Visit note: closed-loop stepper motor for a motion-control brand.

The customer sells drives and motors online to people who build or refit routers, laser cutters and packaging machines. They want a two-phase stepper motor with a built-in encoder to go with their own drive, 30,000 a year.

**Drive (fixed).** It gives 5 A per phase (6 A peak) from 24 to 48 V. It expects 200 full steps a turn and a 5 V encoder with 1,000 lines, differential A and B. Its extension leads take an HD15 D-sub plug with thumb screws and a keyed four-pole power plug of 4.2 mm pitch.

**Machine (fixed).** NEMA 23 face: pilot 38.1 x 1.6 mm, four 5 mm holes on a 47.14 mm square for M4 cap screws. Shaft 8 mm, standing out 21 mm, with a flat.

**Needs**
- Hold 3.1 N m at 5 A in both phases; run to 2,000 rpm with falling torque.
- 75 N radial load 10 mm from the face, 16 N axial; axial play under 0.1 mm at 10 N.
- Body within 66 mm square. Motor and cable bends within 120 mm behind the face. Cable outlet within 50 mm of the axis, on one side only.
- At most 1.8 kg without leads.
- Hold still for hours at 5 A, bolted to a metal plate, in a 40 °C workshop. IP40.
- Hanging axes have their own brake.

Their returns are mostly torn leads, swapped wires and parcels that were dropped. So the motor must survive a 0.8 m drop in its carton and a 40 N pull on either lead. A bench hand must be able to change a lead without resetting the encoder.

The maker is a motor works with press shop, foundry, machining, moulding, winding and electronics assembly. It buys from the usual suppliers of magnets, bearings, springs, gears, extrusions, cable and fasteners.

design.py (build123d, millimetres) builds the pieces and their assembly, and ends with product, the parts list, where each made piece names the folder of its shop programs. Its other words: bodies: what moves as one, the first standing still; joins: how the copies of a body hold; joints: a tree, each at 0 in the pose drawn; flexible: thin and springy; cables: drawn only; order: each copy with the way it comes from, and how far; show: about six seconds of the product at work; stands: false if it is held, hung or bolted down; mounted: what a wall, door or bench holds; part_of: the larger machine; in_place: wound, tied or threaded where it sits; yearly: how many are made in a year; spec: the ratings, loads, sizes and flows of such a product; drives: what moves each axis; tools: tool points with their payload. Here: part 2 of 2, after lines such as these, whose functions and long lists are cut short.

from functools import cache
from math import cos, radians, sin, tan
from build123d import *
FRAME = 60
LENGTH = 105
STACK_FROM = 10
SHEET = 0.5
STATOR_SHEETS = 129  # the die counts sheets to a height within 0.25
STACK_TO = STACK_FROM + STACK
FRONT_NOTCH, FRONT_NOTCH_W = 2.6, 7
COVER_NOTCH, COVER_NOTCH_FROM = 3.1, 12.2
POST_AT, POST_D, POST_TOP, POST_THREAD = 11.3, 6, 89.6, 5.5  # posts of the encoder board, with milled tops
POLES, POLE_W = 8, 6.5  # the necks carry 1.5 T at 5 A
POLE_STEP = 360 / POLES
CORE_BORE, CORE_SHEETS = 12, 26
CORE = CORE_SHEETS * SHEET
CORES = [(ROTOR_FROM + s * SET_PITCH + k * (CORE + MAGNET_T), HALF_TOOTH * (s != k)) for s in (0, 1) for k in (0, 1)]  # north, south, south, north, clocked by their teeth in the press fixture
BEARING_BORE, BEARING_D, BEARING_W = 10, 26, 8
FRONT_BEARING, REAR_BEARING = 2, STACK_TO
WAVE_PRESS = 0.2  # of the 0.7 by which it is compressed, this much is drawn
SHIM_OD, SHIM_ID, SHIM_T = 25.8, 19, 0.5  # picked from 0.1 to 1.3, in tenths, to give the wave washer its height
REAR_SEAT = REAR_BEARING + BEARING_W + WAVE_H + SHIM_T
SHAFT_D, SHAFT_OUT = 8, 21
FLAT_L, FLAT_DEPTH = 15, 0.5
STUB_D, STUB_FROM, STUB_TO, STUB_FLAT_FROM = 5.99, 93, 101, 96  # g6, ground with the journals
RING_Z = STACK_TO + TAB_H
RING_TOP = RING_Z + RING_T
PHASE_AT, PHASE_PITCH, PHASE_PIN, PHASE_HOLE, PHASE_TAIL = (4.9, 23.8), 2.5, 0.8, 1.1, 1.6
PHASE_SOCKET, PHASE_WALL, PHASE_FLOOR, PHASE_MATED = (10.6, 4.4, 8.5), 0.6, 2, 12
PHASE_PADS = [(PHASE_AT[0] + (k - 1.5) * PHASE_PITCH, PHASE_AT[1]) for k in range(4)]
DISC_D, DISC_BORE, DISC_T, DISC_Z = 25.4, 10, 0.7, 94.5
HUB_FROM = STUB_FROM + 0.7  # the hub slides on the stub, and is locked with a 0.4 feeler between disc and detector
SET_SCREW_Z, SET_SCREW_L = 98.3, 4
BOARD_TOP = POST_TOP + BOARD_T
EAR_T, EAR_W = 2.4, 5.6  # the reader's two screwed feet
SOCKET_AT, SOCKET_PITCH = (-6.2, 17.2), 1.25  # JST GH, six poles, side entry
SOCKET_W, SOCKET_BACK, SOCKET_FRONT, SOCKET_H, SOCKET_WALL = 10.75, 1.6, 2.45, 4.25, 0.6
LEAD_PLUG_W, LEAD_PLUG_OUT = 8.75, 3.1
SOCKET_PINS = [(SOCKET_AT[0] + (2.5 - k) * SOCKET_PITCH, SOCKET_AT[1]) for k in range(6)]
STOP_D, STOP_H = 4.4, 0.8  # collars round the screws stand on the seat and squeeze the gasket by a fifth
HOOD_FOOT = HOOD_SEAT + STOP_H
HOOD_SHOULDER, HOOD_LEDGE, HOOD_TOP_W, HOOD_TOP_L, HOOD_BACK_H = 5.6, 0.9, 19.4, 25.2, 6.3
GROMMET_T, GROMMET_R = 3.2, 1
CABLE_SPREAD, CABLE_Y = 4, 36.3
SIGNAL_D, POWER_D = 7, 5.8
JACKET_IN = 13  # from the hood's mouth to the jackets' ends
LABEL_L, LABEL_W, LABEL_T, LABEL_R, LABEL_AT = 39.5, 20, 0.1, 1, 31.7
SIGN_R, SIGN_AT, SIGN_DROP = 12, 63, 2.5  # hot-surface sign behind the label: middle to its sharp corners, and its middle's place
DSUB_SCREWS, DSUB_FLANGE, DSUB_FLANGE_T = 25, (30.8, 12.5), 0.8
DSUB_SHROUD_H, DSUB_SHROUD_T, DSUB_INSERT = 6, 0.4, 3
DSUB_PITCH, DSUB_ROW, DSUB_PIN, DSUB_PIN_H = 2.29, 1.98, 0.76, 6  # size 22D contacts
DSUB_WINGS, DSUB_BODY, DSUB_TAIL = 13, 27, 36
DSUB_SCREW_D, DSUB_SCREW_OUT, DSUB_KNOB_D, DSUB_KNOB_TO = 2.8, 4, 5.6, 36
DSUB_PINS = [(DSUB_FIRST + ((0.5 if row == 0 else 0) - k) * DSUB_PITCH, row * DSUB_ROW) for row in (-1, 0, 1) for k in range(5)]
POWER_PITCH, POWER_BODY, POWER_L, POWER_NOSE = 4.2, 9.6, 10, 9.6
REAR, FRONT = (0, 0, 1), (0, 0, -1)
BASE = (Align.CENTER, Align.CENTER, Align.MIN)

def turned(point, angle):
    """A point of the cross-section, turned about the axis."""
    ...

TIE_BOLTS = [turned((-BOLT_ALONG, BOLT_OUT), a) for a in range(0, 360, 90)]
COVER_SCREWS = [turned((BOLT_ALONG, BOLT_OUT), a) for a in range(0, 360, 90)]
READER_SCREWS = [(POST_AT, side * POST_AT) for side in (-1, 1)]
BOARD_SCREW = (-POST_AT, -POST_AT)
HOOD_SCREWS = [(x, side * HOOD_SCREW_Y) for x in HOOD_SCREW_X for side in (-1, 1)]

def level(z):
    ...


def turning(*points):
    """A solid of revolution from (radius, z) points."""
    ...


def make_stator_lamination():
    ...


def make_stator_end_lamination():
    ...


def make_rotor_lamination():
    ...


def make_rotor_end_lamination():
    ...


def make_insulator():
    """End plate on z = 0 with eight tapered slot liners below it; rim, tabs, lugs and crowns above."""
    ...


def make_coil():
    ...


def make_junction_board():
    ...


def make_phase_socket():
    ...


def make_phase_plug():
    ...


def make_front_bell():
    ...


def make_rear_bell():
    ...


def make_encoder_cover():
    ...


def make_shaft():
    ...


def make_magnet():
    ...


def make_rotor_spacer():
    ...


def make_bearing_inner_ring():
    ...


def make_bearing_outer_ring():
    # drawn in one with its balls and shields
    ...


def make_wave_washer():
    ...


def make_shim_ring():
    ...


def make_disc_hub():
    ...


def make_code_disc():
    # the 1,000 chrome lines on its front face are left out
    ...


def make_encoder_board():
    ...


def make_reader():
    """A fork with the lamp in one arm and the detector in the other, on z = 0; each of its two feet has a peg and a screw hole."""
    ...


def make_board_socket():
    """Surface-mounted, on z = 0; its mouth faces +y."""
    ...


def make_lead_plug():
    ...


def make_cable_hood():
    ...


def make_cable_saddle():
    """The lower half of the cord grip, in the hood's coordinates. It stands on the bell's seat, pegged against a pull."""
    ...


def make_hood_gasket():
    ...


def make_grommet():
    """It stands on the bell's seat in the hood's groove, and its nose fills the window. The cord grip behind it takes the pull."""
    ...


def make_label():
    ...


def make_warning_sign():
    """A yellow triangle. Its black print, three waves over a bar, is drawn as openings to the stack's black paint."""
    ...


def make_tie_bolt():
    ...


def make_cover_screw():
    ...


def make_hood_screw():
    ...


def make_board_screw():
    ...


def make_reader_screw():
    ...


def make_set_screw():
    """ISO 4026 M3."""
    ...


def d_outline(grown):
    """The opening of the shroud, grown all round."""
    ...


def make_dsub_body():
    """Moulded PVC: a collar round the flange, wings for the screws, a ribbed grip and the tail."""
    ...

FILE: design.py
def make_dsub_shell():
    with BuildPart() as part:
        with BuildSketch():
            RectangleRounded(*DSUB_FLANGE, 1)
            with GridLocations(DSUB_SCREWS, 0, 2, 1):
                Circle(1.55, mode=Mode.SUBTRACT)
        extrude(amount=DSUB_FLANGE_T)
        extrude(d_outline(DSUB_SHROUD_T + 0.6), amount=DSUB_FLANGE_T + 0.7, dir=REAR)
        extrude(d_outline(DSUB_SHROUD_T), amount=DSUB_FLANGE_T + DSUB_SHROUD_H, dir=REAR)
        extrude(d_outline(0), amount=DSUB_FLANGE_T + DSUB_SHROUD_H, dir=REAR, mode=Mode.SUBTRACT)
    return part.part


def make_dsub_insert():
    """Its face is level with the flange, so that the whole shroud is free for the socket."""
    with BuildPart() as part:
        extrude(level(-DSUB_INSERT) * d_outline(0), amount=DSUB_INSERT + DSUB_FLANGE_T, dir=REAR)
        with Locations(*DSUB_PINS):
            add(make_dsub_pin(), mode=Mode.SUBTRACT)
    return part.part


def make_dsub_pin():
    r = DSUB_PIN / 2
    return turning((0, -DSUB_INSERT), (r + 0.3, -DSUB_INSERT), (r + 0.3, 0), (r, 0), (r, DSUB_PIN_H - 0.4), (r - 0.2, DSUB_PIN_H), (0, DSUB_PIN_H))


def make_dsub_screw():
    """4-40 UNC, captive by its waisted shank; its head is moulded into the knob."""
    r, tip, head = DSUB_SCREW_D / 2, DSUB_FLANGE_T + DSUB_SCREW_OUT, -DSUB_WINGS - 6
    return turning((0, head - 2), (r + 0.3, head - 2), (r + 0.3, head), (r - 0.4, head), (r - 0.4, -1), (r, -1), (r, tip - 0.5), (r - 0.5, tip), (0, tip))


def make_dsub_knob():
    with BuildPart() as part:
        with BuildSketch(level(-DSUB_WINGS)):
            Circle(DSUB_KNOB_D / 2)
        extrude(amount=DSUB_WINGS - DSUB_KNOB_TO)
        chamfer(part.edges().group_by(Axis.Z)[0], 0.5)
        with BuildSketch(level(-DSUB_KNOB_TO)):
            with PolarLocations(DSUB_KNOB_D / 2, 18):
                Rectangle(0.5, 0.5, rotation=45)
        extrude(amount=8, mode=Mode.SUBTRACT)
        add(make_dsub_screw(), mode=Mode.SUBTRACT)
    return part.part


def make_power_plug():
    """Two by two sockets in keyed noses, with a latch on top; the cores enter at z = 0."""
    with BuildPart() as part:
        Box(POWER_BODY, POWER_BODY, POWER_L, align=BASE)
        with BuildSketch(level(POWER_L)) as noses:
            with GridLocations(POWER_PITCH, POWER_PITCH, 2, 2):
                Rectangle(3.6, 3.6)
            chamfer([v for v in noses.vertices() if v.X * v.Y > 0 and v.Y in (min(w.Y for w in noses.vertices() if w.Y > 0), min(w.Y for w in noses.vertices()))], 0.8)
            with GridLocations(POWER_PITCH, POWER_PITCH, 2, 2):
                Rectangle(2, 2, mode=Mode.SUBTRACT)
        extrude(amount=POWER_NOSE)
        with BuildSketch(Plane.YZ):
            y = POWER_BODY / 2
            Polygon((y, 7), (y + 1.6, 7), (y + 1.6, 2), (y + 2.8, 2), (y + 2.8, 16), (y + 0.8, 14.5), (y + 1.6, 14.5), (y + 1.6, 9), (y, 9), align=None)
        extrude(amount=1.7, both=True)
    return part.part


# ---------------------------------------------------------------- places
AXIS_Z = FRAME / 2
MOTOR = Plane((0, 0, AXIS_Z), x_dir=(0, 1, 0), z_dir=(1, 0, 0)).location
HOOD = Pos(STACK_TO, 0, AXIS_Z + HOOD_FOOT)
DSUB = Pos(139.2, -15.6, 11.3) * Rot(0, 0, 8) * Rot(-9.5, 0, 0) * Rot(0, -8, 0) * Rot(90, 0, 0)
POWER_PLUG = Pos(228, 6, POWER_BODY / 2) * Plane((0, 0, 0), x_dir=(0, 1, 0), z_dir=(1, 0, 0)).location


def on_axis(z, angle=0):
    return MOTOR * Pos(Z=z) * Rot(Z=angle)


def spot(place, *point):
    return [round(v, 2) for v in (place * Pos(*point)).position]


def heading(place, *way):
    return [round(v, 3) for v in (place * Pos(*way)).position - place.position]


if __name__ == "__main__":
    stator_lamination, rotor_lamination, rotor_end_lamination = make_stator_lamination(), make_rotor_lamination(), make_rotor_end_lamination()
    insulator, coil, magnet = make_insulator(), make_coil(), make_magnet()
    inner_ring, outer_ring = make_bearing_inner_ring(), make_bearing_outer_ring()
    tie_bolt, cover_screw, hood_screw, reader_screw = make_tie_bolt(), make_cover_screw(), make_hood_screw(), make_reader_screw()
    dsub_pin, dsub_screw, dsub_knob = make_dsub_pin(), make_dsub_screw(), make_dsub_knob()
    assembly = Compound(children=[
        MOTOR * make_front_bell(),  # Front bell-1
        on_axis(STACK_FROM) * make_stator_end_lamination(),  # Stator end lamination-1
        *[on_axis(STACK_FROM + k * SHEET) * stator_lamination for k in range(1, STATOR_SHEETS)],  # Stator lamination
        on_axis(STACK_FROM) * Rot(X=180) * insulator,  # Insulator-1
        on_axis(STACK_TO) * insulator,  # Insulator-2
        *[on_axis(STACK_FROM, k * POLE_STEP) * coil for k in range(POLES)],  # Coil
        on_axis(RING_Z) * make_junction_board(),  # Junction board-1
        MOTOR * Pos(*PHASE_AT, RING_TOP) * make_phase_socket(),  # Phase socket-1
        MOTOR * Pos(*PHASE_AT, RING_TOP) * make_phase_plug(),  # Phase plug-1
        MOTOR * make_shaft(),  # Shaft-1
        *[on_axis(z, angle) * rotor_end_lamination for z, angle in CORES],  # Rotor end lamination
        *[on_axis(z + k * SHEET, angle) * rotor_lamination for z, angle in CORES for k in range(1, CORE_SHEETS)],  # Rotor lamination
        *[on_axis(z + CORE) * magnet for z, _ in CORES[::2]],  # Magnet
        on_axis(CORES[1][0] + CORE) * make_rotor_spacer(),  # Rotor spacer-1
        *[on_axis(z) * inner_ring for z in (FRONT_BEARING, REAR_BEARING)],  # Bearing inner ring
        *[on_axis(z) * outer_ring for z in (FRONT_BEARING, REAR_BEARING)],  # Bearing outer ring
        on_axis(REAR_BEARING + BEARING_W - WAVE_PRESS) * make_wave_washer(),  # Wave washer-1
        on_axis(REAR_SEAT - SHIM_T) * make_shim_ring(),  # Shim ring-1
        MOTOR * make_rear_bell(),  # Rear bell-1
        *[MOTOR * Pos(x, y, FRONT_NOTCH) * Rot(X=180) * tie_bolt for x, y in TIE_BOLTS],  # Tie bolt
        on_axis(HUB_FROM) * make_disc_hub(),  # Disc hub-1
        on_axis(DISC_Z) * make_code_disc(),  # Code disc-1
        MOTOR * Pos(0, STUB_D / 2 - FLAT_DEPTH + SET_SCREW_L, SET_SCREW_Z) * Rot(X=-90) * make_set_screw(),  # Set screw-1
        on_axis(POST_TOP) * make_encoder_board(),  # Encoder board-1
        on_axis(BOARD_TOP) * make_reader(),  # Reader-1
        MOTOR * Pos(*SOCKET_AT, BOARD_TOP) * make_board_socket(),  # Board socket-1
        MOTOR * Pos(*SOCKET_AT, BOARD_TOP) * make_lead_plug(),  # Lead plug-1
        MOTOR * Pos(*BOARD_SCREW, BOARD_TOP) * make_board_screw(),  # Board screw-1
        *[MOTOR * Pos(x, y, BOARD_TOP + EAR_T) * reader_screw for x, y in READER_SCREWS],  # Reader screw
        MOTOR * make_encoder_cover(),  # Encoder cover-1
        *[MOTOR * Pos(x, y, LENGTH - COVER_NOTCH) * cover_screw for x, y in COVER_SCREWS],  # Cover screw
        on_axis(STACK_TO) * make_grommet(),  # Grommet-1
        HOOD * Pos(Z=-STOP_H) * make_hood_gasket(),  # Hood gasket-1
        HOOD * make_cable_saddle(),  # Cable saddle-1
        HOOD * make_cable_hood(),  # Cable hood-1
        *[HOOD * Pos(x, y, HOOD_SHOULDER) * hood_screw for x, y in HOOD_SCREWS],  # Hood screw
        Pos(LABEL_AT, -FRAME / 2, AXIS_Z) * Rot(X=90) * make_label(),  # Label-1
        Pos(SIGN_AT, -FRAME / 2, AXIS_Z - SIGN_DROP) * Rot(X=90) * make_warning_sign(),  # Warning sign-1
        DSUB * make_dsub_body(),  # D-sub body-1
        DSUB * make_dsub_shell(),  # D-sub shell-1
        DSUB * make_dsub_insert(),  # D-sub insert-1
        *[DSUB * Pos(x, y) * dsub_pin for x, y in DSUB_PINS],  # D-sub pin
        *[DSUB * Pos(side * DSUB_SCREWS / 2, 0) * dsub_screw for side in (-1, 1)],  # D-sub screw
        *[DSUB * Pos(side * DSUB_SCREWS / 2, 0) * dsub_knob for side in (-1, 1)],  # D-sub knob
        POWER_PLUG * make_power_plug(),  # Power plug-1
    ])


# ---------------------------------------------------------------- product
def copies(name, count, first=1):
    return [f"{name}-{k}" for k in range(first, first + count)]


def cable(diameter, finish, start, between, end):
    """A cable from start to end, each a point and a direction, running smoothly through the points between."""
    points = [Vector(p) for p in (start[0], *between, end[0])]
    ways = [start[1], *[[round(v, 3) for v in ((b - a).normalized() + (c - b).normalized()).normalized()] for a, b, c in zip(points, points[1:], points[2:])], end[1]]
    return {"d": diameter, "finish": finish, "through": [["stator", list(p), list(way)] for p, way in zip(points, ways)]}


def stacked(first, rest):
    return [{"put": [first]}, *[{"put": [name], "from": BACK, "travel": 2} for name in rest]]


BACK, AHEAD, UP, DOWN = [1, 0, 0], [-1, 0, 0], [0, 0, 1], [0, 0, -1]
STATOR = ["Stator end lamination-1", *copies("Stator lamination", STATOR_SHEETS - 1)]
ROTOR_CORES = [[f"Rotor end lamination-{k + 1}", *copies("Rotor lamination", CORE_SHEETS - 1, 1 + k * (CORE_SHEETS - 1))] for k in range(len(CORES))]
ROTOR_SHEETS = [name for core in ROTOR_CORES for name in core]
COILS = copies("Coil", POLES)
DSUB_PARTS = ["D-sub body-1", "D-sub shell-1", "D-sub insert-1", *copies("D-sub pin", len(DSUB_PINS)), *copies("D-sub screw", 2), *copies("D-sub knob", 2)]
DSUB_NAME = "moulded D-sub HD15 male cable plug with thumb screws"
JACKET_END = STACK_TO + JACKET_IN
PHASE_D, SIGNAL_CORE_D = 1.6, 0.9
PHASE_BEND, SIGNAL_BEND = 3 * PHASE_D, 4 * SIGNAL_CORE_D
PHASE_LAY = [turned((-PHASE_D / 2, -PHASE_D / 2), -a) for a in range(0, 360, 90)]  # the four cores in their jacket
PHASE_COLOURS = ["red", "blue", "yellow", "black"]  # A-, B-, B+, A+
SIGNAL_COLOURS = ["red", "black", "blue", "white", "green", "yellow"]  # +5 V, A+, A-, 0 V, B-, B+
SLEEVE_FROM, SLEEVE_TO, SLEEVE_WAY = (167.5, 26.5, 4), (192, 12, 4), [0.86, -0.51, 0]


def phase_core(colour, lay, pad):
    """From the jacket's end rearward, down through the cover's notch and forward into the phase plug."""
    (u, v), (x, y), plug = lay, pad, RING_TOP + PHASE_MATED
    lane = (x + CABLE_SPREAD + u) / 2
    way = [((CABLE_SPREAD + u, CABLE_Y + v, JACKET_END), BACK), ((lane, CABLE_Y + v, plug), BACK), ((lane, CABLE_Y + v - PHASE_BEND, plug + PHASE_BEND), DOWN),
           ((lane, y + PHASE_BEND, plug + PHASE_BEND), DOWN), ((x, y, plug), AHEAD)]
    return {"d": PHASE_D, "finish": f"{colour} plastic", "through": [["stator", spot(MOTOR, *point), along] for point, along in way]}


def signal_core(colour, pin):
    """From the jacket's end down through the cover's notch into the lead plug."""
    (x, y), plug = pin, BOARD_TOP + SOCKET_H / 2
    lane = -CABLE_SPREAD + (x - SOCKET_AT[0]) * 0.8
    way = [((lane, CABLE_Y, JACKET_END), BACK), ((lane, CABLE_Y, plug - SIGNAL_BEND), BACK), ((lane, CABLE_Y - SIGNAL_BEND, plug), DOWN), ((x, y + SOCKET_FRONT + LEAD_PLUG_OUT, plug), DOWN)]
    return {"d": SIGNAL_CORE_D, "finish": f"{colour} plastic", "through": [["stator", spot(MOTOR, *point), along] for point, along in way]}


phase_cores = [phase_core(*core) for core in zip(PHASE_COLOURS, PHASE_LAY, PHASE_PADS)]
signal_cores = [signal_core(*core) for core in zip(SIGNAL_COLOURS, SOCKET_PINS)]
phase_tails = [cable(PHASE_D, f"{colour} plastic", ([SLEEVE_TO[0], SLEEVE_TO[1] + u / 2, SLEEVE_TO[2] + v / 2], SLEEVE_WAY), [], (spot(POWER_PLUG, u, v, 0), BACK))
               for (u, v), colour in zip([(a * POWER_PITCH / 2, b * POWER_PITCH / 2) for a in (-1, 1) for b in (-1, 1)], PHASE_COLOURS)]

product = {
    "name": "Closed-loop stepper motor, NEMA 23, 3.1 N m",
    "yearly": 30000,
    "pieces": {
        "Front bell": {"folder": "front_bell", "material": "aluminium A380", "finish": "black paint"},
        "Rear bell": {"folder": "rear_bell", "material": "aluminium A380", "finish": "black paint"},
        "Encoder cover": {"folder": "encoder_cover", "material": "aluminium A380", "finish": "black paint"},
        "Stator lamination": {"folder": "stator_lamination", "material": "electrical steel M400-50A", "finish": "black paint"},  # painted once, as a stack, not sheet by sheet
        "Stator end lamination": {"folder": "stator_end_lamination", "material": "electrical steel M400-50A", "finish": "black paint"},
        "Rotor lamination": {"folder": "rotor_lamination", "material": "electrical steel M400-50A", "finish": "steel"},  # the finished rotor gets a film against rust
        "Rotor end lamination": {"folder": "rotor_end_lamination", "material": "electrical steel M400-50A", "finish": "steel"},
        "Rotor spacer": {"folder": "rotor_spacer", "material": "aluminium 5052-H32", "finish": "aluminium"},
        "Insulator": {"folder": "insulator", "material": "PA6-GF30 V0", "finish": "white plastic"},  # class B, 130 C
        "Coil": {"folder": "coil", "material": "copper", "finish": "copper", "flexible": True},
        "Junction board": {"folder": "junction_board", "material": "FR4", "finish": "green plastic"},
        "Shaft": {"folder": "shaft", "material": "stainless steel 303", "finish": "stainless steel"},
        "Disc hub": {"folder": "disc_hub", "material": "aluminium 6061-T6", "finish": "aluminium"},
        "Encoder board": {"folder": "encoder_board", "material": "FR4", "finish": "green plastic"},
        "Cable hood": {"folder": "cable_hood", "material": "PA6-GF30", "finish": "black plastic"},
        "Cable saddle": {"folder": "cable_saddle", "material": "PA6-GF30", "finish": "black plastic"},
        "Hood gasket": {"folder": "hood_gasket", "material": "rubber NBR", "finish": "black rubber"},
        "Grommet": {"folder": "grommet", "material": "rubber NBR", "finish": "black rubber"},
        "Label": {"folder": "label", "material": "PET", "finish": "#d5d8de plastic"},
        "Warning sign": {"bought": "hot-surface warning label ISO 7010 W017, 17 high, black on yellow, self-adhesive PET, 120 C", "material": "PET", "finish": "#f9a800 plastic", "grams": 0.02},
        "Magnet": {"bought": "ring magnet 36.5 x 12.2 x 3, neodymium N42SH, oriented along, supplied unmagnetised", "material": "neodymium", "finish": "nickel", "grams": 20.9},
        "Bearing inner ring": {"bought": "BEARING 6000"},
        "Bearing outer ring": {"bought": "BEARING 6000"},
        "Wave washer": {"bought": "wave spring washer for bearing 6000, 25.6 x 21.4 x 0.35, free height 1.35, 40 N at 0.65", "material": "spring steel", "finish": "bright steel", "grams": 0.43, "flexible": True},
        "Shim ring": {"bought": "shim ring 19 x 25.8 x 0.5, steel, for a housing bore of 26", "material": "steel strip, cold rolled", "finish": "steel", "grams": 0.94},
        "Code disc": {"bought": "code disc 25.4 x 10 x 0.7, chrome on glass, 1000 lines at radius 11", "material": "glass", "finish": "clear", "grams": 0.75},
        "Reader": {"bought": "through-beam optical encoder reader 5 V 30 mA, two channels, 1000 lines at radius 11, with two locating pegs, 100 C", "material": "PC", "finish": "black plastic", "grams": 1.6},
        "Board socket": {"bought": "JST GH socket SM06B-GHS-TB, 6 poles, 1 A", "material": "PA6-GF30 V0", "finish": "white plastic", "grams": 0.3},
        "Lead plug": {"bought": "JST GH plug GHR-06V-S with crimp contacts, 6 poles, 1 A", "material": "PBT-GF30", "finish": "white plastic", "grams": 0.2},
        "Phase socket": {"bought": "keyed wire-to-board power socket, top entry, 4 poles, 2.5 mm pitch, 7 A, 125 C", "material": "PA6-GF30 V0", "finish": "black plastic", "grams": 0.6},
        "Phase plug": {"bought": "keyed wire-to-board power plug with crimp contacts, 4 poles, 2.5 mm pitch, 7 A, 125 C", "material": "PA6-GF30 V0", "finish": "black plastic", "grams": 0.7},
        # the reader's two screws go in dry, at 0.1 N m, and a dab of neutral silicone secures each head
        # every other screw goes in with medium threadlocker; only the set screw's, which turns, is listed as a join
        "Tie bolt": {"bought": "motor tie screw M3 x 80, pan head with cross recess, class 8.8", "material": "bolt steel 23MnB4", "finish": "blackened steel", "grams": 4.8,
                     "threads": [{"male": True, "d": 3, "pitch": 0.5, "from": [0, 0, -64], "to": [0, 0, -80]}]},
        "Cover screw": {"bought": "ISO7045 M3x25", "finish": "blackened steel"},
        "Hood screw": {"bought": "ISO7045 M2.5x10", "finish": "blackened steel"},
        "Board screw": {"bought": "ISO7045 M2.5x6"},
        "Reader screw": {"bought": "ISO7045 M2.5x8"},
        "Set screw": {"bought": "ISO4026 M3x4"},
        "D-sub body": {"bought": DSUB_NAME, "material": "PVC", "finish": "black plastic", "grams": 13},
        "D-sub shell": {"bought": DSUB_NAME, "material": "steel DC01", "finish": "nickel", "grams": 2.6},
        "D-sub insert": {"bought": DSUB_NAME, "material": "PBT-GF30", "finish": "#1560a8 plastic", "grams": 0.5},
        "D-sub pin": {"bought": DSUB_NAME, "material": "brass C260", "finish": "nickel", "grams": 0.04},
        "D-sub screw": {"bought": DSUB_NAME, "material": "steel C45", "finish": "nickel", "grams": 1.2},
        "D-sub knob": {"bought": DSUB_NAME, "material": "PVC", "finish": "black plastic", "grams": 0.7},
        "Power plug": {"bought": "keyed cable plug, 4 poles, 4.2 mm pitch, 9 A", "material": "PA6", "finish": "white plastic", "grams": 2.3},
    },
    "bodies": {
        "stator": ["Front bell-1"],
        "rotor": ["Shaft-1", *ROTOR_SHEETS, *copies("Magnet", 2), "Rotor spacer-1", *copies("Bearing inner ring", 2), "Disc hub-1", "Code disc-1", "Set screw-1"],
    },
    "joins": [
        *[[a, b, "crimp"] for stack in (STATOR, *ROTOR_CORES) for a, b in zip(stack, stack[1:])],  # interlocked: the die pushes each sheet's pegs into the one before
        *[[core[CORE_SHEETS // 2], "Shaft-1", "press"] for core in ROTOR_CORES],
        *[[name, "Shaft-1", "press"] for name in copies("Bearing inner ring", 2)],
        *[[name, sheet, "glue"] for name, before, after in zip(("Magnet-1", "Rotor spacer-1", "Magnet-2"), ROTOR_CORES, ROTOR_CORES[1:]) for sheet in (before[-1], after[0])],
        *[[name, "Junction board-1", "solder"] for name in COILS],
        ["Junction board-1", "Insulator-2", "glue"],  # epoxy on the eight tabs and round the four lugs
        ["Phase socket-1", "Junction board-1", "solder"],
        ["Code disc-1", "Disc hub-1", "glue"],
        ["Set screw-1", "Disc hub-1", "glue"],  # threadlocker
        ["Reader-1", "Encoder board-1", "solder"], ["Board socket-1", "Encoder board-1", "solder"],
        ["Lead plug-1", "Board socket-1", "press"], ["Phase plug-1", "Phase socket-1", "press"],  # each is held by its contacts and lock, and pulled by hand
        ["Label-1", STATOR[STATOR_SHEETS // 2], "glue"],  # stuck across many sheets
        ["Warning sign-1", STATOR[106], "glue"],  # likewise
    ],
    "joints": [{"name": "shaft", "type": "hinge", "on": "stator", "moves": "rotor", "at": [0, 0, AXIS_Z], "axis": BACK}],
    "drives": [{"joint": "shaft", "by": [STATOR[10], ROTOR_CORES[0][7]], "rated": 3.1, "peak": 3.1, "speed": 12000, "brake": False}],
    "tools": [{"on": "Shaft-1", "at": [-10, 0, AXIS_Z], "payload_kg": 7.6}],
    # Rails, all from the separate closed-loop drive, whose supply the machine's stop button cuts:
    #   phase A, chopped from 24 to 48 V, 5 A (6 A peak): power plug, black and red 0.75 mm2 cores, phase plug, junction board, coils 2, 8, 6, 4 in series
    #   phase B, the same: yellow and blue cores, phase plug, junction board, coils 1, 7, 5, 3 in series
    #   encoder 5 V, 0.1 A: D-sub pins 2 and 3, red and white cores, lead plug, encoder board, reader and line driver
    #   encoder A+, A-, B+, B- (RS-422): line driver, black, blue, yellow and green cores, D-sub pins 1, 13, 11, 12
    # The cores end at their plugs; the stripped ends, the signal cable's screen and its drain to the D-sub shell are left out
    "cables": [
        cable(SIGNAL_D, "black rubber", (spot(MOTOR, -CABLE_SPREAD, CABLE_Y, JACKET_END), AHEAD),
              [(STACK_TO + GROMMET_T, -CABLE_SPREAD, AXIS_Z + CABLE_Y), (70, -4, 66.4), (51, -3, 69), (30.5, 9, 77.3), (24, 31, 83.2), (34, 57, 77), (60, 66, 56), (95, 59, 29), (119.5, 38, 13)], (spot(DSUB, 0, 0, -DSUB_TAIL), heading(DSUB, 0, 0, 1))),
        cable(POWER_D, "black plastic", (spot(MOTOR, CABLE_SPREAD, CABLE_Y, JACKET_END), AHEAD),
              [(62, 4, 66.3), (45.8, 5, 66.9), (22.3, 14, 77.1), (16.7, 38, 88), (26.3, 66, 88.8), (54.4, 86, 67.2), (92, 84, 32), (125, 68, 12.3), (151, 43, 5)], (SLEEVE_FROM, SLEEVE_WAY)),
        cable(7.4, "black rubber", (SLEEVE_FROM, SLEEVE_WAY), [], (SLEEVE_TO, SLEEVE_WAY)),  # shrink sleeve over the jacket's end
        *phase_tails, *phase_cores, *signal_cores,
    ],
    "order": [
        {"group": "junction", "steps": [{"put": ["Junction board-1"]}, {"put": ["Phase socket-1"], "from": BACK, "travel": 4}]},
        {"group": "stator", "steps": [
            *stacked(STATOR[0], STATOR[1:]),
            {"put": ["Insulator-1"], "from": AHEAD, "travel": 35}, {"put": ["Insulator-2"], "from": BACK, "travel": 35},
            *[{"put": [name], "in_place": "wound"} for name in COILS],  # then dipped in varnish and baked, and the bore honed
            {"put": ["@junction"], "from": BACK, "travel": 5}]},
        *[{"group": f"core {k + 1}", "steps": stacked(core[0], core[1:])} for k, core in enumerate(ROTOR_CORES)],
        {"group": "rotor", "steps": [
            {"put": ["Shaft-1"]},
            *[{"put": [name], "from": BACK, "travel": 95} for name in ("@core 1", "Magnet-1", "@core 2", "Rotor spacer-1", "@core 3", "Magnet-2", "@core 4")],  # then ground between the shaft's centres
            {"put": ["Bearing inner ring-1", "Bearing outer ring-1"], "from": AHEAD, "travel": 35},
            {"put": ["Bearing inner ring-2", "Bearing outer ring-2"], "from": BACK, "travel": 30}]},
        {"group": "disc", "steps": [{"put": ["Disc hub-1"]}, {"put": ["Code disc-1"], "from": AHEAD, "travel": 5}]},  # its track is centred on the hub's bore as the glue sets
        {"group": "encoder", "steps": [{"put": ["Encoder board-1"]}, {"put": ["Reader-1", "Board socket-1"], "from": BACK, "travel": 6}]},
        {"put": ["Front bell-1"]},
        {"put": ["@stator"], "from": BACK, "travel": 15},
        {"put": ["@rotor"], "from": BACK, "travel": 110},  # still unmagnetised, between two centres, one of which reaches through the front bell
        {"put": ["Wave washer-1"], "from": BACK, "travel": 25},
        {"put": ["Shim ring-1"], "from": BACK, "travel": 25},  # picked by a gauge from the clamped stack to the rear bearing's outer ring
        {"put": ["Rear bell-1"], "from": BACK, "travel": 32},
        {"put": copies("Tie bolt", 4), "from": AHEAD, "travel": 85},  # the closed motor is then magnetised by two opposed coils, one round each magnet
        {"put": ["@encoder", "@disc"], "from": BACK, "travel": 16},  # together, the disc lying in the fork on its feeler
        {"put": ["Board screw-1", *copies("Reader screw", 2)], "from": BACK, "travel": 14},
        {"put": ["Set screw-1"], "from": UP, "travel": 6},
        {"put": ["Cable saddle-1"], "from": UP, "travel": 5},
        {"put": ["Grommet-1"], "from": UP, "travel": 6},  # comes with both cables already through it
        {"put": ["Phase plug-1"], "from": BACK, "travel": 10},
        {"put": ["Lead plug-1"], "from": UP, "travel": 8},
        {"put": ["Encoder cover-1"], "from": BACK, "travel": 20},
        {"put": copies("Cover screw", 4), "from": BACK, "travel": 30},
        {"put": ["Hood gasket-1"], "from": BACK, "travel": 32},
        {"put": ["Cable hood-1"], "from": UP, "travel": 15},
        {"put": copies("Hood screw", 4), "from": UP, "travel": 17},
        {"put": ["Label-1"], "from": [0, -1, 0], "travel": 5},
        {"put": ["Warning sign-1"], "from": [0, -1, 0], "travel": 5},
        {"put": DSUB_PARTS, "from": UP, "travel": 20},  # both plugs come fitted to their cables
        {"put": ["Power plug-1"], "from": UP, "travel": 20},
    ],
    "show": [
        *[{"move": {"shaft": angle}, "seconds": 0.5} for angle in (90, 180, 270, 360)],  # indexing, 50 full steps at a time
        {"move": {"shaft": 1440}, "seconds": 2.5, "steady": True},
        {"move": {"shaft": 0}, "seconds": 2},
    ],
    # 36 V is the drive's usual supply, and 20 W the cold copper loss at rest. At a steady 5 A the varnished winding is 12 K above the frame:
    # it rises about 75 K in free air and 45 K on the machine's plate, which the encoder needs at that current
    "spec": {"grams": 1600, "volts": 36, "watts": 20, "ip": 40, "mates": [["Front bell-1", "NEMA 23"]],
             "loads": [{"on": "Shaft-1", "newtons": 75, "way": DOWN, "at": [-10, 0, AXIS_Z]}, {"on": "Shaft-1", "newtons": 16, "way": BACK, "at": [-SHAFT_OUT, 0, AXIS_Z]},
                       {"joint": "shaft", "newton_metres": 3.1}]},
    "stands": False,
    "mounted": ["Front bell-1"],
    "part_of": "CNC machine axis",
}
